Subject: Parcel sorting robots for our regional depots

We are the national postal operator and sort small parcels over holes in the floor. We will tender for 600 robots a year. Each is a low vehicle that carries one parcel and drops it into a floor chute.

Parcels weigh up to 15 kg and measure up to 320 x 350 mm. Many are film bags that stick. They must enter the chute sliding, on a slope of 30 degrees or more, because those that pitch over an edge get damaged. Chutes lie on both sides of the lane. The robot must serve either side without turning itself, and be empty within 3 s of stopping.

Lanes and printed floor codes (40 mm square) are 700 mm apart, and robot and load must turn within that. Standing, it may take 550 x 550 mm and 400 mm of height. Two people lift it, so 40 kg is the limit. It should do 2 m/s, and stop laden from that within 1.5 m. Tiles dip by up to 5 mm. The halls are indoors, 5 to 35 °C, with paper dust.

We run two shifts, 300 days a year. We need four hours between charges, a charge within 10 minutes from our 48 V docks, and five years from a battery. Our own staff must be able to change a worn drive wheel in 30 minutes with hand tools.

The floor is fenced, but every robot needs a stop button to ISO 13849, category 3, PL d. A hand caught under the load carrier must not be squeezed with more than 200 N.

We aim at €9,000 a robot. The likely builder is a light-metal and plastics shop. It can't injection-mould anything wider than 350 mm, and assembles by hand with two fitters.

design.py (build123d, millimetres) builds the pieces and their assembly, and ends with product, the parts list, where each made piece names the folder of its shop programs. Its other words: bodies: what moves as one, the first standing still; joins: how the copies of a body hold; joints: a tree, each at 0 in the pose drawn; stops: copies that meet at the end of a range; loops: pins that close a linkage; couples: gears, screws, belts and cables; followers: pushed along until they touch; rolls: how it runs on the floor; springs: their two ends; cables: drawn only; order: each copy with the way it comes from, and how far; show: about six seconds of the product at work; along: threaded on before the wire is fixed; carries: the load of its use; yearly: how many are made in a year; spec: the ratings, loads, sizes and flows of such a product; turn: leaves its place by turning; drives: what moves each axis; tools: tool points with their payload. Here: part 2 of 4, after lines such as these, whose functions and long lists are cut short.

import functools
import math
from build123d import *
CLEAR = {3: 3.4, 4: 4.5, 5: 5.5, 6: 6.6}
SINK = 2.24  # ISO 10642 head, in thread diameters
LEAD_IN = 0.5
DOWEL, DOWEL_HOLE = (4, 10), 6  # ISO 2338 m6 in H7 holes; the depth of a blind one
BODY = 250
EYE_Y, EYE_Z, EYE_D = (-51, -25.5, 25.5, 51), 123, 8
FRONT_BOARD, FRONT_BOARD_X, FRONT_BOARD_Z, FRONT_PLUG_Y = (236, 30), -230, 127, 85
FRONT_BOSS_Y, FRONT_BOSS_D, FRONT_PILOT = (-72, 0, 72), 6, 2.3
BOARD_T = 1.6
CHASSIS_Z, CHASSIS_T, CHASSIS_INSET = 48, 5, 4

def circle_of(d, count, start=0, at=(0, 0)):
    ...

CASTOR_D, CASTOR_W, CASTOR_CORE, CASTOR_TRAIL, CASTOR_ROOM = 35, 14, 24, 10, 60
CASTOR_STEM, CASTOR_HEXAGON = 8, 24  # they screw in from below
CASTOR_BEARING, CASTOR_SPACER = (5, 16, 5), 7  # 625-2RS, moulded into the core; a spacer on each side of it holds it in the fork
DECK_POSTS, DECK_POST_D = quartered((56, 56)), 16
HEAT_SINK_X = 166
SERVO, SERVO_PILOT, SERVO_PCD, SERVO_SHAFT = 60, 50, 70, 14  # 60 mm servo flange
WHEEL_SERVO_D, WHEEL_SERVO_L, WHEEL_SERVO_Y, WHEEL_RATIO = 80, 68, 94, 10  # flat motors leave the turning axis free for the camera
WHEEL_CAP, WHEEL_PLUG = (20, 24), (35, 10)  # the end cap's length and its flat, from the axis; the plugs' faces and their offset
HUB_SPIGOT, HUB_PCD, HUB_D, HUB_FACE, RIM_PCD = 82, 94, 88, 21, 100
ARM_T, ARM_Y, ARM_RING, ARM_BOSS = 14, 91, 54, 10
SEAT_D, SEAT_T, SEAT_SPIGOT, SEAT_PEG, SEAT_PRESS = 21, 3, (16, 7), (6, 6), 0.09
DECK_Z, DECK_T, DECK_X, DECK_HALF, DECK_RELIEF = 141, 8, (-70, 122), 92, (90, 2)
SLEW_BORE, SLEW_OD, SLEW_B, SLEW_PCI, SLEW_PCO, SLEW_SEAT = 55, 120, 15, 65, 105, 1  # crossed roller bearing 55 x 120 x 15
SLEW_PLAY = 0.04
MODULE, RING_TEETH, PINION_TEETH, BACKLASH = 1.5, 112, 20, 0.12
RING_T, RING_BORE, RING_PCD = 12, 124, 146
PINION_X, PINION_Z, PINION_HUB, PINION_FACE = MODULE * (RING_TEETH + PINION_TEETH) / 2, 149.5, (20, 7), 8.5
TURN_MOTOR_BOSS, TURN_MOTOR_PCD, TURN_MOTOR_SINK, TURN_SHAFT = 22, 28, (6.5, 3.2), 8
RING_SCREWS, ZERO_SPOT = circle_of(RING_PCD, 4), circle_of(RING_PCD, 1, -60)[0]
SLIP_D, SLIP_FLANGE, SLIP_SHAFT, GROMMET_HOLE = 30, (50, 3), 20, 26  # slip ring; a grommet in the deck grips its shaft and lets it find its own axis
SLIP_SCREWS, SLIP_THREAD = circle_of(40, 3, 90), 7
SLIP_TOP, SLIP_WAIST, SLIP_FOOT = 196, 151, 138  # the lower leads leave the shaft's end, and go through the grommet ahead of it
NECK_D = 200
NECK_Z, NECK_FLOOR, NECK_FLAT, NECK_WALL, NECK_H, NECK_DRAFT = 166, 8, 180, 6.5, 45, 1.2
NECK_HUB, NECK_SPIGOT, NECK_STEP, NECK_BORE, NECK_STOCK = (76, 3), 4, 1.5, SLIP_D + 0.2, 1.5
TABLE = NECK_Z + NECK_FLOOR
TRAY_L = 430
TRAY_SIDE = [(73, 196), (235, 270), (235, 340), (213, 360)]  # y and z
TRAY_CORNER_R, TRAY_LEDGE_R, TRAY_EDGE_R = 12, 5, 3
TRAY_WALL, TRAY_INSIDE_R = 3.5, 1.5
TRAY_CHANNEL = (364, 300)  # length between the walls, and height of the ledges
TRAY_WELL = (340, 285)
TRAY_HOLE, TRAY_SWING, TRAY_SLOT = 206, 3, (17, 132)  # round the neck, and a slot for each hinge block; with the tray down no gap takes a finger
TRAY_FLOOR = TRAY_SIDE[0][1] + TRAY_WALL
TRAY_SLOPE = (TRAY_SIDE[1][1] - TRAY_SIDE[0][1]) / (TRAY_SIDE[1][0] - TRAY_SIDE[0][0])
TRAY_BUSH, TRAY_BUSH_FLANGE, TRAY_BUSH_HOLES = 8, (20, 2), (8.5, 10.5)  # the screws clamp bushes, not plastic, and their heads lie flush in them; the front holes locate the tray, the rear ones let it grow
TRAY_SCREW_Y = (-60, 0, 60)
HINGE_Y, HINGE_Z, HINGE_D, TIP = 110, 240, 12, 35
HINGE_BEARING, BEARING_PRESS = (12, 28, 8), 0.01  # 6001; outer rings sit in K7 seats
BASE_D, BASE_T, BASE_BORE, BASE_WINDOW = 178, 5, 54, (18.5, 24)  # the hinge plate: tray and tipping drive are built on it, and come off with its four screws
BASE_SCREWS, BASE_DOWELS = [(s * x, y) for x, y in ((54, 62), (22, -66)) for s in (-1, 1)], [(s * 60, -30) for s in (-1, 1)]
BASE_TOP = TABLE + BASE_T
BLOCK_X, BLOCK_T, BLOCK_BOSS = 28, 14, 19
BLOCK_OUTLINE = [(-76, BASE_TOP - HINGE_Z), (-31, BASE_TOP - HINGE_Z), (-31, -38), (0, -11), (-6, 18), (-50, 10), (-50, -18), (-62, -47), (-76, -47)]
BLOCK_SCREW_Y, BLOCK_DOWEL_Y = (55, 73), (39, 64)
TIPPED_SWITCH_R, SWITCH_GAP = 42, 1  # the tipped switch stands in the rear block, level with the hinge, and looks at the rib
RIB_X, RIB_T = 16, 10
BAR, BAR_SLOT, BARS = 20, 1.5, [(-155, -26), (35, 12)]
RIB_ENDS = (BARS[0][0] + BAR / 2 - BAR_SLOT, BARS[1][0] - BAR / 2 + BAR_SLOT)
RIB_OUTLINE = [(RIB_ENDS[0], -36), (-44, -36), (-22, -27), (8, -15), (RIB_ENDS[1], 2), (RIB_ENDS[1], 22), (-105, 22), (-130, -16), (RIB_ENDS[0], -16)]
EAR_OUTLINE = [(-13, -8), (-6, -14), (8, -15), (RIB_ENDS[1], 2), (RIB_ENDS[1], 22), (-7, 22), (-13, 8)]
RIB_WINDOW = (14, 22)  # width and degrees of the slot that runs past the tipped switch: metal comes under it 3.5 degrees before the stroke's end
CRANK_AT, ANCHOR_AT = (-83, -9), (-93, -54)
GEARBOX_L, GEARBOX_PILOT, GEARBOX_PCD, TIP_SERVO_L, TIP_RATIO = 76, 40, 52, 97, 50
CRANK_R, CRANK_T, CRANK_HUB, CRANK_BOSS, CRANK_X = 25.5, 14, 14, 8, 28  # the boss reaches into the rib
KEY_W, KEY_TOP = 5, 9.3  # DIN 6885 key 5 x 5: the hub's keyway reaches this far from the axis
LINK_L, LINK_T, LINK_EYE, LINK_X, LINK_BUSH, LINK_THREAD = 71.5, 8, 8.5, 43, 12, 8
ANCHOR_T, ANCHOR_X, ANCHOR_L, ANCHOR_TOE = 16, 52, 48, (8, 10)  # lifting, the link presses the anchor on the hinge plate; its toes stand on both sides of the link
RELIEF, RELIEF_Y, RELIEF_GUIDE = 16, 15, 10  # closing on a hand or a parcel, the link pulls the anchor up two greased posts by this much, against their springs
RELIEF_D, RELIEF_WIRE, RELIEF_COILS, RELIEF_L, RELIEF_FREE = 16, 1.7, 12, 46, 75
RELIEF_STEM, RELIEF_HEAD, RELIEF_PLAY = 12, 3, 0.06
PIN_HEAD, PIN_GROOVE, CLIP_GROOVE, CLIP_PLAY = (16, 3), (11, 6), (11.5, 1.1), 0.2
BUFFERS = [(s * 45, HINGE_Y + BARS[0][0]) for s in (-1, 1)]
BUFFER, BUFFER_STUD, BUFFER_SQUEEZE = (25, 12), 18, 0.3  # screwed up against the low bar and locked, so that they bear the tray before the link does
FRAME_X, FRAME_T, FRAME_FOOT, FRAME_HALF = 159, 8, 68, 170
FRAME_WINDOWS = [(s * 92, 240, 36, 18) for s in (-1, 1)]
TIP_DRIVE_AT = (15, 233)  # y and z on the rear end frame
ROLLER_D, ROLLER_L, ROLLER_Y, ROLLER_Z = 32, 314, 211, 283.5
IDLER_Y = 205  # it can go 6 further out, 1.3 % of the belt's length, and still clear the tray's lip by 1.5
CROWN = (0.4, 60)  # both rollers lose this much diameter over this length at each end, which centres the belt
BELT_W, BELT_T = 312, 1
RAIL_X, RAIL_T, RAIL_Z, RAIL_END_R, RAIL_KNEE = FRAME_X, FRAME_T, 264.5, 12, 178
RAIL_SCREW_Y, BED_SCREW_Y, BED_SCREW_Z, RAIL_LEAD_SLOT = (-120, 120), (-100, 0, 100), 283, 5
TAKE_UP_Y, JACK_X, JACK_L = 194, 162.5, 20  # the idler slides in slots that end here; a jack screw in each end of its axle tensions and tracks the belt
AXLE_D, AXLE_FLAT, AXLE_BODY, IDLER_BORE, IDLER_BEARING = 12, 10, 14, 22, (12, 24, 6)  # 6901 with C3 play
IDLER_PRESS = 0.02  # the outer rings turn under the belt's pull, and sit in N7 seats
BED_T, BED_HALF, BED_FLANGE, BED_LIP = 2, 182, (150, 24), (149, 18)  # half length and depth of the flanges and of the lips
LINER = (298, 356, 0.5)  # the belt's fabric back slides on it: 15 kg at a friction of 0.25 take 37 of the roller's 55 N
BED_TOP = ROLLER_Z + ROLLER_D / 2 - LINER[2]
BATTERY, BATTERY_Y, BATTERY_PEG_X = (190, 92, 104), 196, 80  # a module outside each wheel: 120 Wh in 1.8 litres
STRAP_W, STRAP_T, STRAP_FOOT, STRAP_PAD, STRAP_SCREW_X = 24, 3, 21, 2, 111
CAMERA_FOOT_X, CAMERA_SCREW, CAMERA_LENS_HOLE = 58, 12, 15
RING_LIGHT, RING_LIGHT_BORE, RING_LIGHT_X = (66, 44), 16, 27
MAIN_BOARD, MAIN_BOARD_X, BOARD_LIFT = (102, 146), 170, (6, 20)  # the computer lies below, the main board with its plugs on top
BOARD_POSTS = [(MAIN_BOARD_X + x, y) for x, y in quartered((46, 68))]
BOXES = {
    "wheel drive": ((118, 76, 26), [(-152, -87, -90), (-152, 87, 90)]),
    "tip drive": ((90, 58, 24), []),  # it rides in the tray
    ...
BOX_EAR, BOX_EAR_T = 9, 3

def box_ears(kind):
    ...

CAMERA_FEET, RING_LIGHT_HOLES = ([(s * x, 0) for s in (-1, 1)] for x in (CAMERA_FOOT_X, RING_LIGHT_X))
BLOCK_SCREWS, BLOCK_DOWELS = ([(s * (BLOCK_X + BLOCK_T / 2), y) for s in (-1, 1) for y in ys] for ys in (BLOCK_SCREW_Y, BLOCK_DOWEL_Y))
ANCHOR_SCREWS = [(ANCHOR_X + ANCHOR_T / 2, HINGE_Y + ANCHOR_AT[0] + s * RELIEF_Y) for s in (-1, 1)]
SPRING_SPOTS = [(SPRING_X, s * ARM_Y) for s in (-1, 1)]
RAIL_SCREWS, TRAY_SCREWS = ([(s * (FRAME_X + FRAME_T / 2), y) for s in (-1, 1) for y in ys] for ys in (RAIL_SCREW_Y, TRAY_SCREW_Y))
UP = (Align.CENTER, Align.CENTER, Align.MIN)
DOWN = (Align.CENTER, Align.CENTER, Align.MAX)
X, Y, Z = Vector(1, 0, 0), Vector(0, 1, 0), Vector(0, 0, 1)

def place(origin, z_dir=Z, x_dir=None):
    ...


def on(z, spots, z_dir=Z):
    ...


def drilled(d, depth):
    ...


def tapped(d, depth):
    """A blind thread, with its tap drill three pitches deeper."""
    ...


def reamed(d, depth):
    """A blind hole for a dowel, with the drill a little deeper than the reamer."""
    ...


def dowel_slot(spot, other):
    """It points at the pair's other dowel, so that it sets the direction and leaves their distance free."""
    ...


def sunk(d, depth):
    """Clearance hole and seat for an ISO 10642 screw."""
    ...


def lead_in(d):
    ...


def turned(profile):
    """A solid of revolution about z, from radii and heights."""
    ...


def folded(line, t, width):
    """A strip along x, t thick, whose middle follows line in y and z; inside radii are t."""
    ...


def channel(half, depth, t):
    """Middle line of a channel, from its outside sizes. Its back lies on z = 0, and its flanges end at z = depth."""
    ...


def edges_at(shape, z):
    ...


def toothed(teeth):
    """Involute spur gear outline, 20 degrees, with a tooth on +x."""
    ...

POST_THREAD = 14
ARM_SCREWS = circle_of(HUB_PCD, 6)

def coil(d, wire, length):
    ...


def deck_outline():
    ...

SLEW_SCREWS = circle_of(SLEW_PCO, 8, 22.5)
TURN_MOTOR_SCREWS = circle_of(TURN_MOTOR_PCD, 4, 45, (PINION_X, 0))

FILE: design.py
def make_deck():
    with BuildPart() as deck:
        extrude(deck_outline(), amount=DECK_T, dir=Z)
        with Locations((0, 0, DECK_T)):
            drilled(*DECK_RELIEF)  # clears the bearing's inner ring
            drilled(SLEW_OD + SLEW_PLAY, SLEW_SEAT)
            for d, spots in ((5, SLEW_SCREWS), (8, [ZERO_SPOT]), (SEAT_PEG[0], SPRING_SPOTS), (TURN_MOTOR_BOSS + 0.1, [(PINION_X, 0)])):
                with Locations(spots):
                    drilled(d, DECK_T)
            with Locations(DECK_POSTS):
                sunk(6, DECK_T)
            with Locations(TURN_MOTOR_SCREWS):
                drilled(CLEAR[3], DECK_T)
                drilled(*TURN_MOTOR_SINK)
    return deck.part


def neck_casting():
    """The cup as cast, from its underside at z = 0. Its rim follows the tray's underside, 2 inside it."""
    r, lean = NECK_D / 2 + 0.5, math.tan(math.radians(NECK_DRAFT))
    floor, low = NECK_FLOOR + NECK_STOCK, TRAY_SIDE[0][1] + 2 - NECK_Z
    with BuildPart() as cup:
        with BuildSketch(Plane.XZ) as wall:
            Polygon((0, 0), (r, 0), (r - lean * NECK_H, NECK_H), (r - NECK_WALL + 1.5 * lean * (NECK_H - floor), NECK_H), (r - NECK_WALL, floor), (0, floor), align=None)
            fillet([v for v in wall.vertices() if abs(v.X - r + NECK_WALL) < 0.01], 3)
        revolve(axis=Axis.Z)
        with BuildSketch(Plane.YZ):
            Polygon(*[(s * (TRAY_SIDE[0][0] + run), low + run * TRAY_SLOPE) for s, run in ((-1, 40), (-1, 0), (1, 0), (1, 40))], align=None)
        extrude(amount=NECK_D, both=True, mode=Mode.SUBTRACT)
    return cup.part


NECK_UNDERSIDE = [(SLEW_BORE / 2 - LEAD_IN, -NECK_HUB[1] - NECK_SPIGOT), (SLEW_BORE / 2 - 0.01, -NECK_HUB[1] - NECK_SPIGOT + LEAD_IN), (SLEW_BORE / 2 - 0.01, -NECK_HUB[1]),
                  (NECK_HUB[0] / 2, -NECK_HUB[1]), (NECK_HUB[0] / 2, -NECK_STEP), (RING_BORE / 2 - 0.03, -NECK_STEP), (RING_BORE / 2 - 0.03, 0)]
HUB_SCREWS = circle_of(SLEW_PCI, 8, 22.5)


def make_neck():
    with BuildPart() as neck:
        add(neck_casting())
        add(turned([(0, NECK_UNDERSIDE[0][1]), *NECK_UNDERSIDE, (0, 0)]))
        with Locations((0, 0, NECK_FLOOR)):
            Cylinder(NECK_FLAT / 2, 5, align=UP, mode=Mode.SUBTRACT)
            drilled(NECK_BORE, 20)
            lead_in(NECK_BORE)
            with Locations(SLIP_SCREWS):
                tapped(3, SLIP_THREAD)
            with Locations(HUB_SCREWS):
                sunk(5, 20)
            for d, spots in ((4, RING_SCREWS + [ZERO_SPOT]), (6, BASE_SCREWS), (DOWEL[0], BASE_DOWELS)):
                with Locations(spots):
                    drilled(d, 20)
    return neck.part


RING_SINK = (8, 4.5)


def make_ring_gear():
    with BuildPart() as gear:
        extrude(toothed(RING_TEETH), amount=RING_T, dir=Z)
        with Locations((0, 0, RING_T)):
            drilled(RING_BORE, RING_T)
            lead_in(RING_BORE)
            with Locations(RING_SCREWS + [ZERO_SPOT]):
                drilled(CLEAR[4], RING_T)
        with Locations(on(0, RING_SCREWS, -Z)):
            drilled(*RING_SINK)
    return gear.part


def make_pinion():
    height = PINION_HUB[1] + PINION_FACE
    with BuildPart() as pinion:
        Cylinder(PINION_HUB[0] / 2, PINION_HUB[1], align=UP)
        extrude(Pos(0, 0, PINION_HUB[1]) * toothed(PINION_TEETH), amount=PINION_FACE, dir=Z)
        Cylinder(TURN_SHAFT / 2, height, align=UP, mode=Mode.SUBTRACT)
        with Locations(place((0, 0, 0), -Z)):
            lead_in(TURN_SHAFT)
        with Locations(place((PINION_HUB[0] / 2, 0, PINION_HUB[1] / 2), X)):
            drilled(4, PINION_HUB[0] / 2)  # set screw, on the shaft's flat
    return pinion.part


# ---------------------------------------------------------------- hinge and tipping drive


def hinge_plate_outline():
    with BuildSketch() as outline:
        Circle(BASE_D / 2)
        Circle(BASE_BORE / 2, mode=Mode.SUBTRACT)
        with Locations((ANCHOR_X - 0.3, HINGE_Y + ANCHOR_AT[0])):
            RectangleRounded(*BASE_WINDOW, 1.5, align=(Align.MAX, Align.CENTER), mode=Mode.SUBTRACT)  # the link's lower eye and its screw's head
    return outline.sketch.face()


BASE_DOWEL_PAIRS = [BASE_DOWELS, BLOCK_DOWELS[:2], BLOCK_DOWELS[2:]]  # slot and hole, for the neck and for each hinge block
BASE_DOWEL_HOLES = [hole for _, hole in BASE_DOWEL_PAIRS]


def make_hinge_plate():
    with BuildPart() as plate:
        extrude(hinge_plate_outline(), amount=BASE_T, dir=Z)
        with Locations(on(0, BLOCK_SCREWS + ANCHOR_SCREWS, -Z)):
            sunk(5, BASE_T)
        for d, spots in ((CLEAR[6], BASE_SCREWS), (6, BUFFERS), (DOWEL[0], BASE_DOWEL_HOLES)):
            with Locations(on(BASE_T, spots)):
                drilled(d, BASE_T)
        extrude([dowel_slot(*pair) for pair in BASE_DOWEL_PAIRS], amount=BASE_T, dir=Z, mode=Mode.SUBTRACT)
    return plate.part


BLOCK_THREAD, TIPPED_SWITCH = 14, (-TIPPED_SWITCH_R, 0)
BLOCK_THREADS, BLOCK_DOWEL_HOLES = ([place((y - HINGE_Y, BASE_TOP - HINGE_Z, BLOCK_T / 2), -Y) for y in ys] for ys in (BLOCK_SCREW_Y, BLOCK_DOWEL_Y))


def hinge_block_outline():
    with BuildSketch() as outline:
        Polygon(*BLOCK_OUTLINE, align=None)
        Circle(BLOCK_BOSS)
        fillet([v for v in outline.vertices() if v.Y > BLOCK_OUTLINE[0][1] + 1 and v.Y < 17 and v.X < 5], 6)
    return outline.sketch.face()


def hinge_block(side):
    """The bearing's seat opens outward: toward +z on the rear block (side 1), -z on the front one."""
    with BuildPart() as block:
        extrude(hinge_block_outline(), amount=BLOCK_T, dir=Z)
        with Locations(place((0, 0, BLOCK_T * (side > 0)), Z * side)):
            drilled(HINGE_BEARING[1] - 4, BLOCK_T)
            drilled(HINGE_BEARING[1] - BEARING_PRESS, HINGE_BEARING[2])
            lead_in(HINGE_BEARING[1] - BEARING_PRESS)
        with Locations(BLOCK_THREADS):
            tapped(5, BLOCK_THREAD)
        with Locations(BLOCK_DOWEL_HOLES):
            reamed(DOWEL[0], DOWEL_HOLE)
        if side > 0:
            with Locations(on(BLOCK_T, [TIPPED_SWITCH])):
                drilled(8, BLOCK_T)  # M8 x 1
    return block.part


def make_rear_hinge_block():
    return hinge_block(1)


def make_front_hinge_block():
    return hinge_block(-1)


PIN_HALF = BLOCK_X + BLOCK_T  # to the bearings' outer faces
PIN_D, PIN_END, PIN_CLIP = HINGE_D - 0.01, -PIN_HALF - 3.5, -PIN_HALF - CLIP_PLAY  # g6, in the bearings
PIN_SEAT = -RIB_X - RIB_T / 2  # the ear's set screw


def make_hinge_pin():
    r, (head, head_t), (groove, groove_w), (clip, clip_w) = PIN_D / 2, PIN_HEAD, PIN_GROOVE, CLIP_GROOVE
    with BuildPart() as pin:
        add(turned([(0, PIN_END), (r - LEAD_IN, PIN_END), (r, PIN_END + LEAD_IN), (r, PIN_HALF), (head / 2, PIN_HALF), (head / 2, PIN_HALF + head_t), (0, PIN_HALF + head_t)]))
        for d, z, width in ((groove, PIN_SEAT - groove_w / 2, groove_w), (clip, PIN_CLIP - clip_w, clip_w)):
            add(turned([(d / 2, z), (head, z), (head, z + width), (d / 2, z + width)]), mode=Mode.SUBTRACT)
    return pin.part


def rounded_outline(corners, r):
    """All corners are rounded but those that stand in the bars' slots."""
    with BuildSketch() as outline:
        Polygon(*corners, align=None)
        fillet([v for v in outline.vertices() if RIB_ENDS[0] + 1 < v.X < RIB_ENDS[1] - 1], r)
    return outline.sketch.face()


GEARBOX_SCREWS, GEARBOX_SINK = circle_of(GEARBOX_PCD, 4, 45, CRANK_AT), (9, 5.2)
RIB_THREAD, RIB_THREADS = 13, [place((y, z, RIB_T / 2), X * s) for y, (_, z), s in zip(RIB_ENDS, BARS, (-1, 1))]
EAR_SET_SCREW = place((0, EAR_OUTLINE[4][1], RIB_T / 2), Y)


def rib_window():
    with BuildSketch() as window:
        SlotArc(Edge.make_circle(TIPPED_SWITCH_R, start_angle=180, end_angle=180 + RIB_WINDOW[1]), RIB_WINDOW[0])
    return window.sketch.face()


def make_motor_rib():
    with BuildPart() as rib:
        extrude(rounded_outline(RIB_OUTLINE, 8), amount=RIB_T, dir=Z)
        extrude(rib_window(), amount=RIB_T, dir=Z, mode=Mode.SUBTRACT)
        with Locations((0, 0, RIB_T)):
            drilled(HINGE_D, RIB_T)
            lead_in(HINGE_D)
            with Locations(CRANK_AT):
                drilled(GEARBOX_PILOT, RIB_T)
            with Locations(GEARBOX_SCREWS):
                drilled(CLEAR[5], RIB_T)
                drilled(*GEARBOX_SINK)
        with Locations(RIB_THREADS):
            tapped(5, RIB_THREAD)
    return rib.part


def make_hinge_ear():
    with BuildPart() as ear:
        extrude(rounded_outline(EAR_OUTLINE, 5), amount=RIB_T, dir=Z)
        with Locations((0, 0, RIB_T)):
            drilled(HINGE_D, RIB_T)
            lead_in(HINGE_D)
        with Locations(RIB_THREADS[1]):
            tapped(5, RIB_THREAD)
        with Locations(EAR_SET_SCREW):
            drilled(5, EAR_SET_SCREW.position.Y)
    return ear.part


BAR_SEATS, BAR_SLOT_W = [s * (RIB_X + RIB_T / 2) for s in (-1, 1)], RIB_T + 0.2
BAR_THREAD, BAR_ENDS = 15, [place((s * FRAME_X, 0, 0), X * s) for s in (-1, 1)]
BAR_SWITCH = place((0, BAR / 2, 0), Y)


def make_cradle_bar():
    """It lies along x; the slots for rib and ear are in its top."""
    with BuildPart() as bar:
        Box(2 * FRAME_X, BAR, BAR)
        with Locations([(x, 0, BAR / 2) for x in BAR_SEATS]):
            Box(BAR_SLOT_W, BAR, BAR_SLOT, align=DOWN, mode=Mode.SUBTRACT)
            drilled(CLEAR[5], BAR)
        with Locations(BAR_ENDS):
            tapped(6, BAR_THREAD)
        with Locations(BAR_SWITCH):
            drilled(8, BAR)  # M8 x 1; in the low bar it holds the switch that tells that the tray is down
    return bar.part


CRANK_SET_SCREW = place((-CRANK_HUB, 0, CRANK_T / 2), -X)  # it bears on the key


def crank_outline():
    with BuildSketch() as outline:
        rise = (CRANK_HUB - LINK_EYE) / CRANK_R
        run = math.sqrt(1 - rise * rise)
        Circle(CRANK_HUB)
        with Locations((CRANK_R, 0)):
            Circle(LINK_EYE)
        side = [(CRANK_HUB * rise, CRANK_HUB * run), (CRANK_R + LINK_EYE * rise, LINK_EYE * run)]
        Polygon(*[(x, -y) for x, y in side], *side[::-1], align=None)
    return outline.sketch.face()


def make_crank():
    with BuildPart() as crank:
        extrude(crank_outline(), amount=CRANK_T, dir=Z)
        Cylinder(CRANK_HUB, CRANK_BOSS, align=DOWN)
        with Locations((0, 0, CRANK_T)):
            drilled(SERVO_SHAFT, CRANK_T + CRANK_BOSS)
            Box(KEY_TOP, KEY_W, CRANK_T + CRANK_BOSS, align=(Align.MAX, Align.CENTER, Align.MAX), mode=Mode.SUBTRACT)
            with Locations((CRANK_R, 0)):
                drilled(LINK_THREAD, CRANK_T)
        with Locations(place((0, 0, -CRANK_BOSS), -Z)):
            lead_in(SERVO_SHAFT)
        with Locations(CRANK_SET_SCREW):
            drilled(4, CRANK_HUB)
    return crank.part


def link_outline():
    with BuildSketch() as outline:
        with Locations((LINK_L / 2, 0)):
            Rectangle(LINK_L, 11)
        with Locations((0, 0), (LINK_L, 0)):
            Circle(LINK_EYE)
        fillet([v for v in outline.vertices() if 0 < v.X < LINK_L and abs(v.Y) > 1], 8)
    return outline.sketch.face()


def make_link():
    with BuildPart() as link:
        extrude(link_outline(), amount=LINK_T, dir=Z)
        with Locations((0, 0, LINK_T), (LINK_L, 0, LINK_T)):
            drilled(LINK_BUSH, LINK_T)  # H7
    return link.part


ANCHOR_HIGH = HINGE_Z + ANCHOR_AT[1] - BASE_TOP
ANCHOR_H, ANCHOR_GUIDES = ANCHOR_HIGH + LINK_EYE, [(0, s * RELIEF_Y) for s in (-1, 1)]
ANCHOR_THREAD = place((-ANCHOR_T / 2, 0, ANCHOR_HIGH), -X)


def anchor_outline():
    reach, width = ANCHOR_TOE
    with BuildSketch() as outline:
        with Locations((ANCHOR_T / 2, 0)):
            RectangleRounded(ANCHOR_T + reach, ANCHOR_L, 2, align=(Align.MAX, Align.CENTER))
        with Locations((-ANCHOR_T / 2, 0)):
            RectangleRounded(2 * reach, ANCHOR_L - 2 * width, 5.5, align=(Align.MAX, Align.CENTER), mode=Mode.SUBTRACT)
    return outline.sketch.face()


def make_link_anchor():
    """It stands on z = 0, with its origin between the two guides."""
    with BuildPart() as anchor:
        extrude(anchor_outline(), amount=ANCHOR_H, dir=Z)
        with Locations(on(ANCHOR_H, ANCHOR_GUIDES)):
            drilled(RELIEF_GUIDE, ANCHOR_H)  # H7
            lead_in(RELIEF_GUIDE)
        with Locations(ANCHOR_THREAD):
            drilled(LINK_THREAD, ANCHOR_T)
    return anchor.part


RELIEF_STOP, RELIEF_SEAT = ANCHOR_H + RELIEF, ANCHOR_H + RELIEF_L  # heights on a post: the shoulder that ends the anchor's travel, and the spring's seat


def make_relief_post():
    with BuildPart() as post:
        Cylinder((RELIEF_GUIDE - RELIEF_PLAY) / 2, RELIEF_STOP, align=UP)
        with Locations((0, 0, RELIEF_SEAT)):
            Cylinder(RELIEF_STEM / 2, RELIEF_SEAT - RELIEF_STOP, align=DOWN)
            Cylinder(RELIEF_D / 2, RELIEF_HEAD, align=UP)
        chamfer(edges_at(post.part, 0) + edges_at(post.part, RELIEF_SEAT + RELIEF_HEAD), LEAD_IN)
        with Locations(place((0, 0, 0), -Z)):
            tapped(5, POST_THREAD)
    return post.part


def make_relief_spring():
    return coil(RELIEF_D, RELIEF_WIRE, RELIEF_L)


# ---------------------------------------------------------------- tray and conveyor


@functools.cache
def tray_body(wall=0):
    """The tray's outside as one solid; with wall, the hollow inside it."""
    walls, ledge = TRAY_CHANNEL[0] / 2 + wall, TRAY_CHANNEL[1] - wall
    well, lip = TRAY_WELL[0] / 2 + 0.9 * wall, TRAY_WELL[1] - 0.9 * wall  # the powder lies thinner at the well's edge
    r = TRAY_INSIDE_R if wall else TRAY_EDGE_R
    with BuildPart() as tray:
        with BuildSketch(Plane.YZ) as side:
            Polygon(*TRAY_SIDE, *[(-y, z) for y, z in TRAY_SIDE[::-1]], align=None)
            fillet(side.vertices(), TRAY_CORNER_R)
            if wall:
                offset(amount=-wall)
        extrude(amount=TRAY_L / 2 - wall, both=True)
        with BuildSketch(Plane.XZ) as cut:
            for half, z in ((walls, ledge), (well, lip)):
                with Locations((0, z)):
                    Rectangle(2 * half, 100, align=(Align.CENTER, Align.MIN))
            if wall:
                fillet([v for v in cut.vertices() if v.Y < ledge - 1 or abs(v.X) > well + 1], wall - 1)
                fillet([v for v in cut.vertices() if abs(abs(v.X) - well) + abs(v.Y - ledge) < 0.01], r + 0.1)
        extrude(amount=BODY, both=True, mode=Mode.SUBTRACT)
        across = lambda z: [e for e in edges_at(tray.part, z) if abs(e.center().Y) > TRAY_SIDE[3][0]]
        round_wall = lambda x, z: fillet([e for e in tray.edges() if all(abs(abs((e @ t).X) - x) < 0.01 for t in (0, 1)) and e.center().Z > z], r)
        round_wall(TRAY_L / 2 - wall, 0)
        fillet(across(lip), r)  # in the hollow this runs on over ledges and walls
        if not wall:
            fillet(across(ledge), TRAY_LEDGE_R)
            round_wall(walls, ledge + 1)
            round_wall(well, ledge - 0.1)
    return tray.part


def tray_opening():
    """The well's floor is routed out: the cradle and the conveyor go in here."""
    with BuildSketch() as opening:
        RectangleRounded(TRAY_WELL[0], 2 * (TRAY_SIDE[1][0] - TRAY_WALL - 2), 3.2)
    return opening.sketch.face()


def tray_hole():
    with BuildSketch() as hole:
        with Locations((0, TRAY_SWING / 2)):
            SlotCenterToCenter(TRAY_SWING, TRAY_HOLE, rotation=90)
        with Locations([(s * (BLOCK_X + BLOCK_T / 2), 0) for s in (-1, 1)]):
            Rectangle(*TRAY_SLOT, align=(Align.CENTER, Align.MIN))
        fillet([v for v in hole.vertices() if TRAY_SWING + 1 < v.Y < TRAY_SLOT[1] - 1], 1)
        fillet(hole.vertices().group_by(Axis.Y)[-1], 5.5)
    return hole.sketch.face()


TRAY_HOLES = [(d, [spot for spot in TRAY_SCREWS if s * spot[0] > 0]) for s, d in zip((-1, 1), TRAY_BUSH_HOLES)]


def make_tray():
    with BuildPart() as tray:
        add(tray_body())
        add(tray_body(TRAY_WALL), mode=Mode.SUBTRACT)
        extrude(Pos(0, 0, TRAY_WELL[1]) * tray_opening(), amount=TRAY_WALL + 1, dir=-Z, mode=Mode.SUBTRACT)
        extrude(Pos(0, 0, TRAY_SIDE[0][1]) * tray_hole(), amount=40, dir=Z, mode=Mode.SUBTRACT)
        for d, spots in TRAY_HOLES:
            with Locations(on(TRAY_FLOOR + 1, spots)):
                drilled(d, TRAY_WALL + 1)
    return tray.part


def make_tray_bush():
    """The tray lies on z = 0."""
    flange, t = TRAY_BUSH_FLANGE
    with BuildPart() as bush:
        Cylinder(flange / 2, t, align=DOWN)
        Cylinder(TRAY_BUSH / 2, TRAY_WALL, align=UP)
        chamfer(edges_at(bush.part, TRAY_WALL), 0.3)
        with Locations(place((0, 0, -t), -Z)):
            sunk(4, TRAY_WALL + t)
    return bush.part


FRAME_H, FRAME_THREAD = RAIL_Z - TRAY_FLOOR, 12
FRAME_SIDE = [(FRAME_FOOT, 0), (FRAME_HALF, FRAME_H - 13), (FRAME_HALF, FRAME_H)]
FRAME_HOLES = [(s * (HINGE_Y + y), HINGE_Z + z - TRAY_FLOOR) for y, z in BARS for s in (-1, 1)]
FRAME_THREADS = [place((y, z, FRAME_T / 2), way) for ys, z, way in ((TRAY_SCREW_Y, 0, -Y), (RAIL_SCREW_Y, FRAME_H, Y)) for y in ys]
FRAME_DRIVE_HOLES = [(TIP_DRIVE_AT[0] + y, TIP_DRIVE_AT[1] - TRAY_FLOOR) for y, _ in box_ears("tip drive")]


def end_frame_outline():
    with BuildSketch() as outline:
        Polygon(*FRAME_SIDE, *[(-y, z) for y, z in FRAME_SIDE[::-1]], align=None)
        fillet(outline.vertices(), 2)
        for y, z, length, height in FRAME_WINDOWS:
            with Locations((y, z - TRAY_FLOOR)):
                SlotOverall(length, height, mode=Mode.SUBTRACT)
    return outline.sketch.face()


def make_end_frame():
    """Its foot lies on y = 0, and its outer face toward +z. One shape serves both ends."""
    with BuildPart() as frame:
        extrude(end_frame_outline(), amount=FRAME_T, dir=Z)
        with Locations(on(FRAME_T, FRAME_HOLES)):
            sunk(6, FRAME_T)
        with Locations(on(FRAME_T, FRAME_DRIVE_HOLES)):
            drilled(4, FRAME_T)
        with Locations(FRAME_THREADS):
            tapped(4, FRAME_THREAD)
    return frame.part


def axle_seat():
    with BuildSketch() as seat:
        Circle(AXLE_D / 2 + 0.1)
        Rectangle(AXLE_FLAT + 0.2, 2 * AXLE_D, mode=Mode.INTERSECT)
    return seat.sketch.face()


def rail_outline(side):
    """In y and z, from the rollers' height, as seen from outside: the rear rail (side 1) and the front one are a pair."""
    low = RAIL_Z - ROLLER_Z
    with BuildSketch() as outline:
        end = [(RAIL_KNEE, low), (ROLLER_Y + RAIL_END_R, -RAIL_END_R + 2), (ROLLER_Y + RAIL_END_R, RAIL_END_R)]
        Polygon(*end, *[(-y, z) for y, z in end[::-1]], align=None)
        fillet([v for v in outline.vertices() if side * v.X < ROLLER_Y], 7)
        fillet([v for v in outline.vertices() if side * v.X > ROLLER_Y], 4)
        with Locations((side * (TAKE_UP_Y + RAIL_END_R * 2), 0)):
            RectangleRounded(RAIL_END_R * 4, AXLE_FLAT + 0.2, 1, mode=Mode.SUBTRACT)
        with Locations((-side * ROLLER_Y, 0)):
            add(axle_seat(), mode=Mode.SUBTRACT)
            if side > 0:
                Rectangle(RAIL_LEAD_SLOT, -low, align=(Align.CENTER, Align.MAX), mode=Mode.SUBTRACT)  # the motor roller's lead hangs down through it, inside the rail's thickness
    return outline.sketch.face()

def rail(side):
    with BuildPart() as part:
        extrude(rail_outline(side), amount=RAIL_T, dir=Z)
        with Locations([(y, BED_SCREW_Z - ROLLER_Z, RAIL_T) for y in BED_SCREW_Y]):
            sunk(4, RAIL_T)
        with Locations([place((y, RAIL_END_R, RAIL_T / 2), Y) for y in RAIL_SCREW_Y]):
            drilled(CLEAR[4], 40)
    return part.part


def make_front_rail():
    return rail(-1)


def make_rear_rail():
    return rail(1)


CLINCH_HOLE = 5.4


def make_bed():
    """Its top lies on z = 0. Flanges carry it between the rails, lips stiffen it toward the rollers."""
    t = BED_T
    with BuildPart() as bed:
        add(folded(channel(BED_HALF, -BED_LIP[1], t), t, 2 * BED_LIP[0]))
        add(folded(channel(RAIL_X, -BED_FLANGE[1], t), t, 2 * BED_FLANGE[0]), rotation=(0, 0, 90))
        with Locations([place((s * RAIL_X, y, BED_SCREW_Z - BED_TOP), X * s) for s in (-1, 1) for y in BED_SCREW_Y]):
            drilled(CLINCH_HOLE, t)
    return bed.part


IDLER_SEAT = ROLLER_L / 2 - IDLER_BEARING[2]  # from the middle to the bearings' shoulders
ROLLER_END = [(ROLLER_D / 2, ROLLER_L / 2 - CROWN[1]), ((ROLLER_D - CROWN[0]) / 2, ROLLER_L / 2 - LEAD_IN), ((ROLLER_D - CROWN[0]) / 2 - LEAD_IN, ROLLER_L / 2)]


def crowned():
    return turned([(0, -ROLLER_L / 2), *[(r, -z) for r, z in ROLLER_END[::-1]], *ROLLER_END, (0, ROLLER_L / 2)])


def make_idler_roller():
    with BuildPart() as roller:
        add(crowned())
        Cylinder(IDLER_BORE / 2, ROLLER_L, mode=Mode.SUBTRACT)
        with Locations([place((0, 0, s * ROLLER_L / 2), Z * s) for s in (-1, 1)]):
            drilled(IDLER_BEARING[1] - IDLER_PRESS, IDLER_BEARING[2])
            lead_in(IDLER_BEARING[1] - IDLER_PRESS)
    return roller.part


AXLE_HALF = RAIL_X + RAIL_T
JACK_THREADS = [place((0, AXLE_D / 2, s * JACK_X), Y) for s in (-1, 1)]


def axle_flats():
    with Locations([(sx * (AXLE_FLAT / 2 + 2), 0, sz * (RAIL_X + RAIL_T)) for sx in (-1, 1) for sz in (-1, 1)]):
        Box(4, 2 * AXLE_D, 2 * RAIL_T, mode=Mode.SUBTRACT)


def make_idler_axle():
    with BuildPart() as axle:
        Cylinder(AXLE_BODY / 2, 2 * IDLER_SEAT)
        Cylinder(PIN_D / 2, 2 * AXLE_HALF)
        chamfer(edges_at(axle.part, -AXLE_HALF) + edges_at(axle.part, AXLE_HALF), LEAD_IN)
        axle_flats()
        with Locations(JACK_THREADS):
            drilled(4, AXLE_D)
    return axle.part


# ---------------------------------------------------------------- the maker's own boards, bare


def board(outline, holes):
    with BuildPart() as part:
        extrude(outline, amount=BOARD_T, dir=Z)
        with Locations(on(BOARD_T, holes)):
            drilled(3.2, BOARD_T)
    return part.part


def board_outline(size):
    with BuildSketch() as outline:
        RectangleRounded(*size, 3)
    return outline.sketch


MAIN_BOARD_HOLES = [(x - MAIN_BOARD_X, y) for x, y in BOARD_POSTS]
FRONT_BOARD_HOLES = [(y, 0) for y in FRONT_BOSS_Y]


def make_main_board():
    return board(board_outline(MAIN_BOARD), MAIN_BOARD_HOLES)


def make_front_board():
    return board(board_outline(FRONT_BOARD), FRONT_BOARD_HOLES)


def make_ring_light():
    with BuildSketch() as outline:
        RectangleRounded(*RING_LIGHT, 3)
        Circle(RING_LIGHT_BORE / 2, mode=Mode.SUBTRACT)
    return board(outline.sketch, RING_LIGHT_HOLES)


# ---------------------------------------------------------------- bought: fasteners and bearings

CAP_HEAD = {3: (5.5, 2.5), 4: (7, 3), 5: (8.5, 4), 6: (10, 5)}  # head and key
BUTTON_HEAD = {3: (5.7, 1.65, 2), 4: (7.6, 2.2, 2.5), 5: (9.5, 2.75, 3)}  # head, height and key
SUNK_KEY = {4: 2.5, 5: 3, 6: 4}


def hexagon(af, z, height, mode=Mode.ADD):
    extrude(Pos(0, 0, z) * Face(Wire.make_polygon([Vector(af / math.sqrt(3), 0).rotate(Axis.Z, 60 * k) for k in range(6)])), amount=height, dir=Z, mode=mode)


@functools.cache
def make_screw(standard, d, length):
    with BuildPart() as screw:
        Cylinder(d / 2, length, align=DOWN)
        if standard == "ISO4762":
            Cylinder(CAP_HEAD[d][0] / 2, d, align=UP)
            hexagon(CAP_HEAD[d][1], 0.45 * d, d, Mode.SUBTRACT)
        elif standard == "ISO7380":
            head, height, key = BUTTON_HEAD[d]
            Cylinder(head / 2, height, align=UP)
            fillet(edges_at(screw.part, height), 0.8 * height)
            hexagon(key, 0.4 * height, height, Mode.SUBTRACT)
        elif standard == "ISO10642":
            Cone(0, SINK * d / 2, SINK * d / 2, align=DOWN)
            hexagon(SUNK_KEY[d], -0.4 * d, d, Mode.SUBTRACT)
        elif standard == "ISO4026":
            hexagon(d / 2, -d / 2, d, Mode.SUBTRACT)
        else:
            Cylinder(2.75, 2.4, align=UP)
            fillet(edges_at(screw.part, 2.4), 1.2)
            with Locations((0, 0, 2.4)):
                Box(3, 0.7, 2.4, mode=Mode.SUBTRACT)
                Box(0.7, 3, 2.4, mode=Mode.SUBTRACT)
    return screw.part


def make_shoulder_screw(d, length, m, thread, head, head_t):
    """ISO 7379. The shoulder's end lies on z = 0; its length is at the middle of its tolerance."""
    top = length + 0.1
    with BuildPart() as screw:
        add(turned([(0, -thread), (m / 2, -thread), (m / 2, 0), (d / 2 - 0.02, 0), (d / 2 - 0.02, top), (head / 2, top), (head / 2, top + head_t), (0, top + head_t)]))
        hexagon(d / 2, top + 0.4 * head_t, head_t, Mode.SUBTRACT)
    return screw.part


def make_dowel(d, length):
    with BuildPart() as dowel:
        Cylinder(d / 2, length, align=UP)
        chamfer(dowel.edges().filter_by(GeomType.CIRCLE), d / 10)
    return dowel.part


def make_bush(bore, flange):
    """Flanged plain bush, 10 long with its flange, whose underside lies on z = 0. It is sold oversize, and drawn as pressed in"""
    r = bore / 2 + 0.02
    return turned([(r, -9), (bore / 2 + 0.6, -9), (bore / 2 + 1, -8.3), (bore / 2 + 1, 0), (flange / 2, 0), (flange / 2, 1), (r, 1)])


def make_bearing_inner(bore, outside, width):
    r = bore / 2 + 0.16 * (outside - bore)
    return turned([(bore / 2, 0.3), (bore / 2 + 0.3, 0), (r, 0), (r, width), (bore / 2 + 0.3, width), (bore / 2, width - 0.3)])


def make_bearing_outer(bore, outside, width):
    seal, race = bore / 2 + 0.16 * (outside - bore) + 0.05, outside / 2 - 0.13 * (outside - bore)
    return turned([(seal, 0.3), (race, 0.3), (race, 0), (outside / 2 - 0.3, 0), (outside / 2, 0.3), (outside / 2, width - 0.3), (outside / 2 - 0.3, width), (race, width), (race, width - 0.3), (seal, width - 0.3)])


def slew_track():
    """Radius of the rollers' circle, half a roller's diagonal, and the middle of the width."""
    return (SLEW_PCI + SLEW_PCO) / 4, 4.24, SLEW_B / 2


def make_slew_outer():
    p, h, c = slew_track()
    with BuildPart() as ring:
        add(turned([(p + 0.25, 0), (SLEW_OD / 2, 0), (SLEW_OD / 2, SLEW_B), (p + 0.25, SLEW_B), (p + 0.25, c + h), (p + 0.25 + h, c), (p + 0.25, c - h)]))
        with Locations(on(SLEW_B, SLEW_SCREWS)):
            drilled(CLEAR[5], SLEW_B)
            drilled(9.5, 5.4)
    return ring.part


def make_slew_inner():
    p, h, c = slew_track()
    with BuildPart() as ring:
        add(turned([(SLEW_BORE / 2, 0), (p - 0.25, 0), (p - 0.25, c - h), (p, c - h), (p + h, c), (p, c + h), (p - 0.25, c + h), (p - 0.25, SLEW_B), (SLEW_BORE / 2, SLEW_B)]))
        with Locations(on(SLEW_B, HUB_SCREWS)):
            drilled(5, SLEW_B)
    return ring.part


def make_circlip():
    """DIN 471, 12 x 1."""
    inner = CLIP_GROOVE[0] / 2
    with BuildPart() as clip:
        with BuildSketch():
            with Locations((0, 0.4)):
                Circle(inner + 1.4)
            with Locations((0, -inner)):
                RectangleRounded(10, 5, 1)
            Circle(inner, mode=Mode.SUBTRACT)
            Rectangle(3.3, 2 * inner, align=(Align.CENTER, Align.MAX), mode=Mode.SUBTRACT)
            with Locations((-3.3, -6.6), (3.3, -6.6)):
                Circle(0.85, mode=Mode.SUBTRACT)
        extrude(amount=1)
    return clip.part


KEY_L, KEY_SEAT = 20, 4  # the key's length, and its underside from the axis
KEY_MID = (CRANK_T - CRANK_BOSS) / 2  # in the crank


def make_key():
    with BuildPart() as key:
        with BuildSketch():
            SlotOverall(KEY_L, KEY_W)
        extrude(amount=KEY_W)
        chamfer(edges_at(key.part, 0) + edges_at(key.part, KEY_W), 0.3)
    return key.part


def standoff_thread(m, length):
    return min(2 * m + 1, length - 1)


def make_standoff(m, length, stud):
    with BuildPart() as standoff:
        hexagon(CAP_HEAD[m][0], 0, length)
        Cylinder(m / 2, stud, align=DOWN)
        with Locations((0, 0, length)):
            drilled(m, standoff_thread(m, length))
    return standoff.part


def make_clinch_nut():
    return turned([(2, -0.9), (CLINCH_HOLE / 2, -0.9), (CLINCH_HOLE / 2, 0), (3.95, 0), (3.95, 2), (2, 2)])


def make_nut(d, af, height):
    with BuildPart() as nut:
        hexagon(af, 0, height)
        Cylinder(d / 2, height, align=UP, mode=Mode.SUBTRACT)
    return nut.part


LOCK_NUT, WASHER = (4.7, 6.2), (5.3, 10, 1)  # M5: the hexagon's height and that over the insert; bore, outside and thickness


def make_lock_nut():
    with BuildPart() as nut:
        hexagon(8, 0, LOCK_NUT[0])
        Cylinder(3.7, LOCK_NUT[1], align=UP)
        Cylinder(2.5, LOCK_NUT[1], align=UP, mode=Mode.SUBTRACT)
    return nut.part


def make_washer():
    bore, outside, t = WASHER
    return turned([(bore / 2, 0), (outside / 2, 0), (outside / 2, t), (bore / 2, t)])


def make_pad(height):
    return turned([(0, 0), (0, -height), (5, -height), (5, 0)])


def make_buffer():
    """The stud's root lies on z = 0."""
    r, height = BUFFER[0] / 2, BUFFER[1]
    return turned([(0, -BUFFER_STUD), (3, -BUFFER_STUD), (3, 0), (r, 0), (r, height - 1), (r - 1, height), (0, height)])


# ---------------------------------------------------------------- bought: castors and drives

CASTOR_AXLE = Vector(CASTOR_TRAIL, 0, CASTOR_D / 2 - CHASSIS_Z)
AT_CASTOR_AXLE = place(CASTOR_AXLE, Y, X)
AT_CASTOR_BEARING = AT_CASTOR_AXLE * Pos(0, 0, -CASTOR_BEARING[2] / 2)


def make_castor_head():
    with BuildPart() as head:
        hexagon(CASTOR_HEXAGON, -4, 4)
        add(turned([(0, CHASSIS_T), (CASTOR_STEM / 2, CHASSIS_T), (CASTOR_STEM / 2, -4), (6, -4), (6, -6.1), (7.4, -6.1), (7.4, -8), (5, -8), (5, -10.5), (0, -10.5)]))
    return head.part


def make_castor_fork():
    gap = CASTOR_W + 1
    with BuildPart() as fork:
        with Locations((0, 0, -4.2)):
            Cylinder(13, 1.7, align=DOWN)
        for s in (-1, 1):
            with BuildSketch(Plane.XZ.offset(s * (gap + 1.5) / 2)):
                Polygon((-9, -5), (CASTOR_AXLE.X - 3.5, CASTOR_AXLE.Z), (CASTOR_AXLE.X + 4, CASTOR_AXLE.Z), (9, -5), align=None)
                with Locations((CASTOR_AXLE.X, CASTOR_AXLE.Z)):
                    Circle(4.2)
            extrude(amount=0.75, both=True)
        with Locations(AT_CASTOR_AXLE):
            Cylinder(CASTOR_SPACER / 2, gap)
            Cylinder(CASTOR_SPACER / 2, CASTOR_BEARING[2], mode=Mode.SUBTRACT)
            Cylinder(CASTOR_BEARING[0] / 2, gap + 5)
        Cylinder(6.1, 14, mode=Mode.SUBTRACT)
    return fork.part


def make_castor_core():
    with BuildPart() as core:
        with Locations(AT_CASTOR_AXLE):
            Cylinder(CASTOR_CORE / 2, CASTOR_W + 0.6)
            Cylinder(CASTOR_SPACER / 2 + 0.5, CASTOR_W + 1, mode=Mode.SUBTRACT)
            Cylinder(CASTOR_BEARING[1] / 2, CASTOR_BEARING[2], mode=Mode.SUBTRACT)
            Cylinder(CASTOR_BEARING[1] / 2 - 1.5, CASTOR_BEARING[2] + 1, mode=Mode.SUBTRACT)
    return core.part


def make_castor_tread():
    with BuildPart() as tread:
        with Locations(AT_CASTOR_AXLE):
            Cylinder(CASTOR_D / 2, CASTOR_W)
            fillet(tread.edges().filter_by(GeomType.CIRCLE), 2.5)
            Cylinder(CASTOR_CORE / 2, CASTOR_W, mode=Mode.SUBTRACT)
    return tread.part


SERVO_SCREWS, SERVO_FLANGE, SERVO_OUT = circle_of(SERVO_PCD, 4, 45), 7, 30
SERVO_PLUG, SERVO_PLUG_H = (28, 9), 11  # plugs for power with brake, and for the encoder, from the rear end


def servo_square():
    with BuildSketch() as square:
        Rectangle(SERVO, SERVO)
        Circle(40, mode=Mode.INTERSECT)
    return square.sketch


def make_servo(length):
    """Flange, stator housing, brake and encoder cap. The flange's face lies on z = 0 and the plugs stand on +y."""
    with BuildPart() as case:
        extrude(servo_square(), amount=length, dir=-Z)
        Cylinder(SERVO_PILOT / 2, 3, align=UP)
        with Locations(on(-SERVO_FLANGE, circle_of(SERVO_PCD + 6, 4, 45))):
            drilled(16, length)
        with Locations(SERVO_SCREWS):
            drilled(CLEAR[5], SERVO_FLANGE)
        with Locations([(0, SERVO / 2, z - length) for z in SERVO_PLUG]):
            Box(18, SERVO_PLUG_H, 13, align=(Align.CENTER, Align.MIN, Align.CENTER))
        with Locations((0, 0, 3)):
            drilled(SERVO_SHAFT + 0.1, length - 3)
        with Locations((0, 0, -14)):
            drilled(32, length - 42)
    return case.part


def make_servo_rotor(length):
    with BuildPart() as rotor:
        r = SERVO_SHAFT / 2
        add(turned([(0, SERVO_OUT), (0, 6.2 - length), (r, 6.2 - length), (r, 28.2 - length), (15.5, 28.2 - length), (15.5, -14.2), (r, -14.2), (r, SERVO_OUT)]))
        with Locations((r, 0, SERVO_OUT)):
            Box(4, KEY_W, 22, align=DOWN)
    return rotor.part


def make_wheel_motor():
    """The wheel drive's flat motor, with brake and encoder under its cap. Its plugs face +x, and pass through the arm's bore."""
    r, (cap, flat), (face, offset_y) = WHEEL_SERVO_D / 2, WHEEL_CAP, WHEEL_PLUG
    with BuildPart() as case:
        Cylinder(r, WHEEL_SERVO_L, align=DOWN)
        chamfer(edges_at(case.part, -WHEEL_SERVO_L), 2)
        Cylinder(SERVO_PILOT / 2, 3, align=UP)
        with Locations((flat, 0, -WHEEL_SERVO_L)):
            Box(r, 2 * r, cap, align=(Align.MIN, Align.CENTER, Align.MIN), mode=Mode.SUBTRACT)
        with Locations([(flat, s * offset_y, cap / 2 - WHEEL_SERVO_L) for s in (-1, 1)]):
            Box(face - flat, 15, 13, align=(Align.MIN, Align.CENTER, Align.CENTER))
        with Locations((0, 0, 3)):
            drilled(SERVO_SHAFT + 0.1, WHEEL_SERVO_L - 3)
        with Locations((0, 0, -10)):
            drilled(46, 22)
    return case.part


def make_wheel_rotor():
    with BuildPart() as rotor:
        r = SERVO_SHAFT / 2
        add(turned([(0, SERVO_OUT), (0, 6.2 - WHEEL_SERVO_L), (r, 6.2 - WHEEL_SERVO_L), (r, -31.8), (22.5, -31.8), (22.5, -10.2), (r, -10.2), (r, SERVO_OUT)]))
        with Locations((r, 0, SERVO_OUT)):
            Box(4, KEY_W, 22, align=DOWN)
    return rotor.part


def make_sun():
    """A gearbox's input: the keyed sleeve for the motor's shaft, with the sun on its end."""
    with BuildPart() as sun:
        add(turned([(SERVO_SHAFT / 2, 5), (12.5, 5), (12.5, 32), (6, 32), (6, 38), (0, 38), (0, SERVO_OUT + 0.5), (SERVO_SHAFT / 2, SERVO_OUT + 0.5)]))
        with Locations((SERVO_SHAFT / 2, 0, SERVO_OUT + 0.5)):
            Box(4.2, KEY_W, 26, align=DOWN, mode=Mode.SUBTRACT)
    return sun.part


HUB_SEAT = ARM_Y + ARM_T / 2 - WHEEL_SERVO_Y  # the housing's flange meets the arm here


def make_hub_housing():
    with BuildPart() as housing:
        add(turned([(SERVO_PILOT / 2, 0), (HUB_SPIGOT / 2 - 0.02, 0), (HUB_SPIGOT / 2 - 0.02, HUB_SEAT), (53, HUB_SEAT), (53, 12), (32, 12), (32, 24), (35, 24), (35, 32), (32, 32), (32, 38),
                    (12.6, 38), (12.6, 32.2), (12.6, 3.5), (SERVO_PILOT / 2, 3.5)]))
        with Locations(on(12, ARM_SCREWS)):
            drilled(5, 8)
    return housing.part


def make_hub():
    """The gearbox's turning case, with the flange for the rim."""
    r = HUB_D / 2 - 0.02
    with BuildPart() as hub:
        add(turned([(32.1, 12.5), (r, 12.5), (r, 13), (56, 13), (56, HUB_FACE), (r, HUB_FACE), (r, 44.5), (r - 1.5, 46), (0, 46), (0, 38.3), (32.1, 38.3), (32.1, 32.1), (35.05, 32.1), (35.05, 23.9), (32.1, 23.9)]))
        with Locations(on(HUB_FACE, circle_of(RIM_PCD, 8))):
            drilled(5, 8)
    return hub.part


def make_tip_gearbox():
    """The output face lies on z = 0."""
    with BuildPart() as box:
        extrude(Pos(0, 0, -GEARBOX_L) * servo_square(), amount=16, dir=Z)
        Cylinder(SERVO / 2, GEARBOX_L - 8, align=DOWN)
        Cylinder(GEARBOX_PILOT / 2 - 0.02, 3, align=UP)
        add(turned([(0, 3), (0, -GEARBOX_L), (SERVO_PILOT / 2, -GEARBOX_L), (SERVO_PILOT / 2, 3.5 - GEARBOX_L), (12.6, 3.5 - GEARBOX_L), (12.6, -37.8), (22, -37.8), (22, -20), (SERVO_SHAFT / 2 + 0.05, -20), (SERVO_SHAFT / 2 + 0.05, 3)]), mode=Mode.SUBTRACT)
        with Locations(circle_of(GEARBOX_PCD, 4, 45)):
            drilled(5, 10)
        with Locations(on(-GEARBOX_L, SERVO_SCREWS, -Z)):
            drilled(5, 10.5)
    return box.part


def make_tip_shaft():
    start = CRANK_X - RIB_X  # the crank, from the gearbox's face
    with BuildPart() as shaft:
        add(turned([(0, -37.6), (21.5, -37.6), (21.5, -20.1), (SERVO_SHAFT / 2 - 0.005, -20.1), (SERVO_SHAFT / 2 - 0.005, start + CRANK_T), (0, start + CRANK_T)]))
        with BuildSketch(place((-KEY_SEAT, 0, start + KEY_MID), -X, Z)):
            SlotOverall(KEY_L, KEY_W - 0.02)  # P9
        extrude(amount=KEY_W, mode=Mode.SUBTRACT)
    return shaft.part


TURN_MOTOR_L = 110.5


def make_turn_motor():
    with BuildPart() as motor:
        add(turned([(4.1, 2.5), (4.1, -7), (0, -7), (0, -TURN_MOTOR_L), (16, -TURN_MOTOR_L), (16, -96.5), (17.9, -96.5), (17.9, -39.5), (18, -39.5), (18, 0), (TURN_MOTOR_BOSS / 2, 0), (TURN_MOTOR_BOSS / 2, 2.5)]))
        with Locations(circle_of(TURN_MOTOR_PCD, 4, 45)):
            drilled(3, 7)
        with Locations((16, 0, 7 - TURN_MOTOR_L)):
            Box(6, 15, 5)
    return motor.part


def make_turn_shaft():
    with BuildPart() as shaft:
        add(turned([(0, -7), (TURN_SHAFT / 2 - 0.005, -7), (TURN_SHAFT / 2 - 0.005, 19.6), (3.6, 20), (0, 20)]))
        with Locations((7, 0, 20)):
            Box(8, 8, 15, align=DOWN, mode=Mode.SUBTRACT)
    return shaft.part


def make_roller_stator():
    with BuildPart() as stator:
        Cylinder(AXLE_D / 2, 2 * AXLE_HALF)
        with Locations((0, 0, ROLLER_L / 2 - 14)):
            Cylinder(13.5, 180, align=DOWN)  # motor and planetary gears
        with Locations([(0, 0, s * (ROLLER_L / 2 - 8)) for s in (-1, 1)]):
            Cylinder(13.95, 11.8)  # bearings
        axle_flats()
    return stator.part


def make_roller_shell():
    with BuildPart() as shell:
        add(crowned())
        Cylinder(14, ROLLER_L - 4, mode=Mode.SUBTRACT)
        Cylinder(AXLE_D / 2 + 0.05, ROLLER_L, mode=Mode.SUBTRACT)
    return shell.part


def make_bed_liner():
    with BuildPart() as liner:
        Box(*LINER, align=UP)
    return liner.part


def make_belt():
    with BuildPart() as belt:
        with BuildSketch():
            with Locations(((IDLER_Y - ROLLER_Y) / 2, 0)):
                SlotCenterToCenter(ROLLER_Y + IDLER_Y, ROLLER_D + 2 * BELT_T)
                SlotCenterToCenter(ROLLER_Y + IDLER_Y, ROLLER_D, mode=Mode.SUBTRACT)
        extrude(amount=BELT_W / 2, both=True)
    return belt.part


# ---------------------------------------------------------------- bought: electrics

BATTERY_SOCKET, BATTERY_SOCKET_AT = (8, 18, 46), (24, 75)  # one in each end, toward the robot's middle: plus in the rear end, minus in the front one, and data in both


def make_battery():
    """As it lies on the left; the right one is turned round."""
    reach, width, height = BATTERY_SOCKET
    with BuildPart() as pack:
        Box(*BATTERY, align=UP)
        fillet(pack.edges().filter_by(Axis.Z), 6)
        chamfer(edges_at(pack.part, BATTERY[2]), 2)
        with Locations([(s * BATTERY_PEG_X, 0) for s in (-1, 1)]):
            Cylinder(5, 4, align=DOWN)
        with Locations((0, *BATTERY_SOCKET_AT)):
            Box(BATTERY[0] + 2 * reach, width, height)
    return pack.part


def make_battery_pad():
    with BuildPart() as pad:
        Box(STRAP_W, BATTERY[0] - 40, STRAP_PAD, align=UP)
    return pad.part


LUG_PALM, LUG_BARREL, LUG_L = (11, 2), (6.8, 9), 20.5  # width and thickness; diameter and length; from the bolt to the barrel's end


def make_cable_lug():
    """The palm lies on z = 0, and the lead leaves along +x."""
    (width, t), (d, length) = LUG_PALM, LUG_BARREL
    with BuildPart() as lug:
        with BuildSketch():
            Circle(width / 2)
            Rectangle(width / 2 + 0.2, width, align=(Align.MIN, Align.CENTER))
            Circle(WASHER[0] / 2, mode=Mode.SUBTRACT)
        extrude(amount=t)
        with BuildSketch(Plane.YZ.offset(width / 2)), Locations((0, t / 2)):
            RectangleRounded(width, t, t / 5)
        with BuildSketch(Plane.YZ.offset(LUG_L - length)), Locations((0, d / 2)):
            RectangleRounded(d, d, d / 2 - 0.02)
        loft()
        with Locations(place((LUG_L, 0, d / 2), X)):
            Cylinder(d / 2, length, align=DOWN)
    return lug.part


FUSE_WAYS, FUSE_ROWS, FUSE_TERMINAL = {"fuse": 2, "fuse block": 4}, (8, 19), (9, 2)  # the terminals stand in the upper side, so that the leads leave the front free
SERVICE_PLUG, SERVICE_GRIP = (38, 24, 16), (42, 28, 6, 16)  # the part in the holder; the cap, and the height of its handle


def fuse_terminals(kind, row):
    (length, width, _), ways = BOXES[kind][0], FUSE_WAYS[kind]
    return [place(((k - (ways - 1) / 2) * (length - 2 * BOX_EAR) / ways, width / 2, FUSE_ROWS[row]), Y) for k in range(ways)]


def make_box(kind):
    """A cased unit on a foot with two ears. Most have a row of plugs along the middle, and the wide ones fins."""
    length, width, height = BOXES[kind][0]
    inner = length - 2 * BOX_EAR
    with BuildPart() as box:
        Box(length, width, BOX_EAR_T, align=UP)
        Box(inner, width, height - 6, align=UP)
        fillet(box.edges().filter_by(Axis.Z), 2)
        if kind == "contactor":
            with Locations([(s * inner / 4, 0) for s in (-1, 1)]):
                Cylinder(4.5, height, align=UP)  # terminal studs under their caps
        elif kind == "fuse":
            with Locations(fuse_terminals(kind, 1)):
                Cylinder(FUSE_TERMINAL[0] / 2, FUSE_TERMINAL[1], align=UP)
            with Locations((0, 0, height - 6)):
                Box(*SERVICE_PLUG, align=DOWN, mode=Mode.SUBTRACT)
        elif kind == "fuse block":
            with Locations(fuse_terminals(kind, 0) + fuse_terminals(kind, 1)):  # the minus bar's row, and the plus row
                Cylinder(FUSE_TERMINAL[0] / 2, FUSE_TERMINAL[1], align=UP)
            with Locations([(p.position.X, 0) for p in fuse_terminals(kind, 1)[:-1]]):
                Box(5, 19, height, align=UP)  # blade fuses
        else:
            Box(inner - 6, 12, height, align=UP)
            for y in range(12, width // 2 - 1, 5):
                with Locations((0, -y), (0, y)):
                    Box(inner - 6, 1.6, height - 2, align=UP)
        with Locations(on(BOX_EAR_T, box_ears(kind))):
            drilled(CLEAR[4], BOX_EAR_T)
    return box.part


def make_service_plug():
    """It holds the main fuse, and pulls out by hand. The holder's face lies on z = 0."""
    length, width, cap, handle = SERVICE_GRIP
    with BuildPart() as plug:
        Box(SERVICE_PLUG[0] - 0.4, SERVICE_PLUG[1] - 0.4, SERVICE_PLUG[2] - 0.4, align=DOWN)
        Box(length, width, cap, align=UP)
        with Locations((0, 0, cap)):
            Box(length - 8, 5, handle, align=UP)
        with Locations((0, 0, cap + handle)):
            Box(length - 8, 12, 3, align=DOWN)
    return plug.part


def make_controller():
    """3.5 inch single-board computer, with its heat sink below and its sockets above."""
    with BuildPart() as computer:
        add(make_main_board())
        with Locations((HEAT_SINK_X - MAIN_BOARD_X, 0)):
            Box(44, 60, 5, align=DOWN)
            with GridLocations(0, 6.4, 1, 10):
                Box(44, 1.6, 18, align=DOWN)
        with Locations((0, 0, BOARD_T)):
            with Locations([(40, y) for y in (-40, -20, 0, 20, 40)]):
                Box(21, 16, 13.5, align=UP)
            with Locations((-46, -46), (-46, 46)):
                Box(8, 28, 9, align=UP)
    return computer.part


def make_camera():
    with BuildPart() as camera:
        Box(30, 30, 28, align=UP)
        fillet(camera.edges().filter_by(Axis.Z), 2)
        Cylinder(7, 18, align=DOWN)
        with Locations(on(0, [(0, -CAMERA_SCREW), (0, CAMERA_SCREW)], -Z)):
            drilled(3, 6)
    return camera.part


SWITCH_L, LONG_SWITCH_L = 22, 52


def make_switch(length):
    """M8 x 1 inductive switch; its face lies on z = 0."""
    return turned([(0, 0), (0, -length), (4, -length), (4, 0)])


def make_slip_housing():
    """Its flange stands on z = 0."""
    r, (flange, t) = SLIP_D / 2, SLIP_FLANGE
    with BuildPart() as housing:
        add(turned([(6.05, SLIP_WAIST - TABLE), (r, SLIP_WAIST - TABLE), (r, 0), (flange / 2, 0), (flange / 2, t), (r, t), (r, SLIP_TOP - TABLE), (0, SLIP_TOP - TABLE), (0, 16.1), (6.05, 16.1)]))
        with Locations(on(t, SLIP_SCREWS)):
            drilled(CLEAR[3], t)
    return housing.part


def make_slip_shaft():
    r, low, high = SLIP_SHAFT / 2, SLIP_FOOT - TABLE, SLIP_WAIST - TABLE - 0.1
    return turned([(0, low), (r - 1, low), (r, low + 1), (r, high), (6, high), (6, 16), (0, 16)])


def make_grommet():
    bore, r, panel = SLIP_SHAFT / 2 - 0.25, GROMMET_HOLE / 2, DECK_T - DECK_RELIEF[1]
    return turned([(bore, -1.5), (r + 0.5, -1.5), (r + 1.5, 0), (r, 0), (r, panel), (r + 1.5, panel), (r + 0.5, panel + 1.5), (bore, panel + 1.5)])


DOME_D, DOME_THREAD, DOME_DEEP, DOME_NUT = 12, 9, 14, (15, 3)


def make_dome_collar():
    return turned([(0, -DOME_DEEP), (DOME_D / 2 - 1, -DOME_DEEP), (DOME_D / 2 - 1, -DOME_THREAD), (DOME_D / 2, -DOME_THREAD), (DOME_D / 2, 0), (7.3, 0), (7.3, 2.5), (0, 2.5)])


def make_dome():
    with BuildPart() as dome:
        with Locations((0, 0, 2.5)):
            Sphere(6.7, arc_size1=0, align=(Align.CENTER, Align.CENTER, Align.MIN))
    return dome.part


EYE_L = 18


def make_eye():
    with BuildPart() as eye:
        Cylinder(EYE_D / 2, EYE_L, align=UP)
        fillet(edges_at(eye.part, EYE_L), 2.5)
    return eye.part
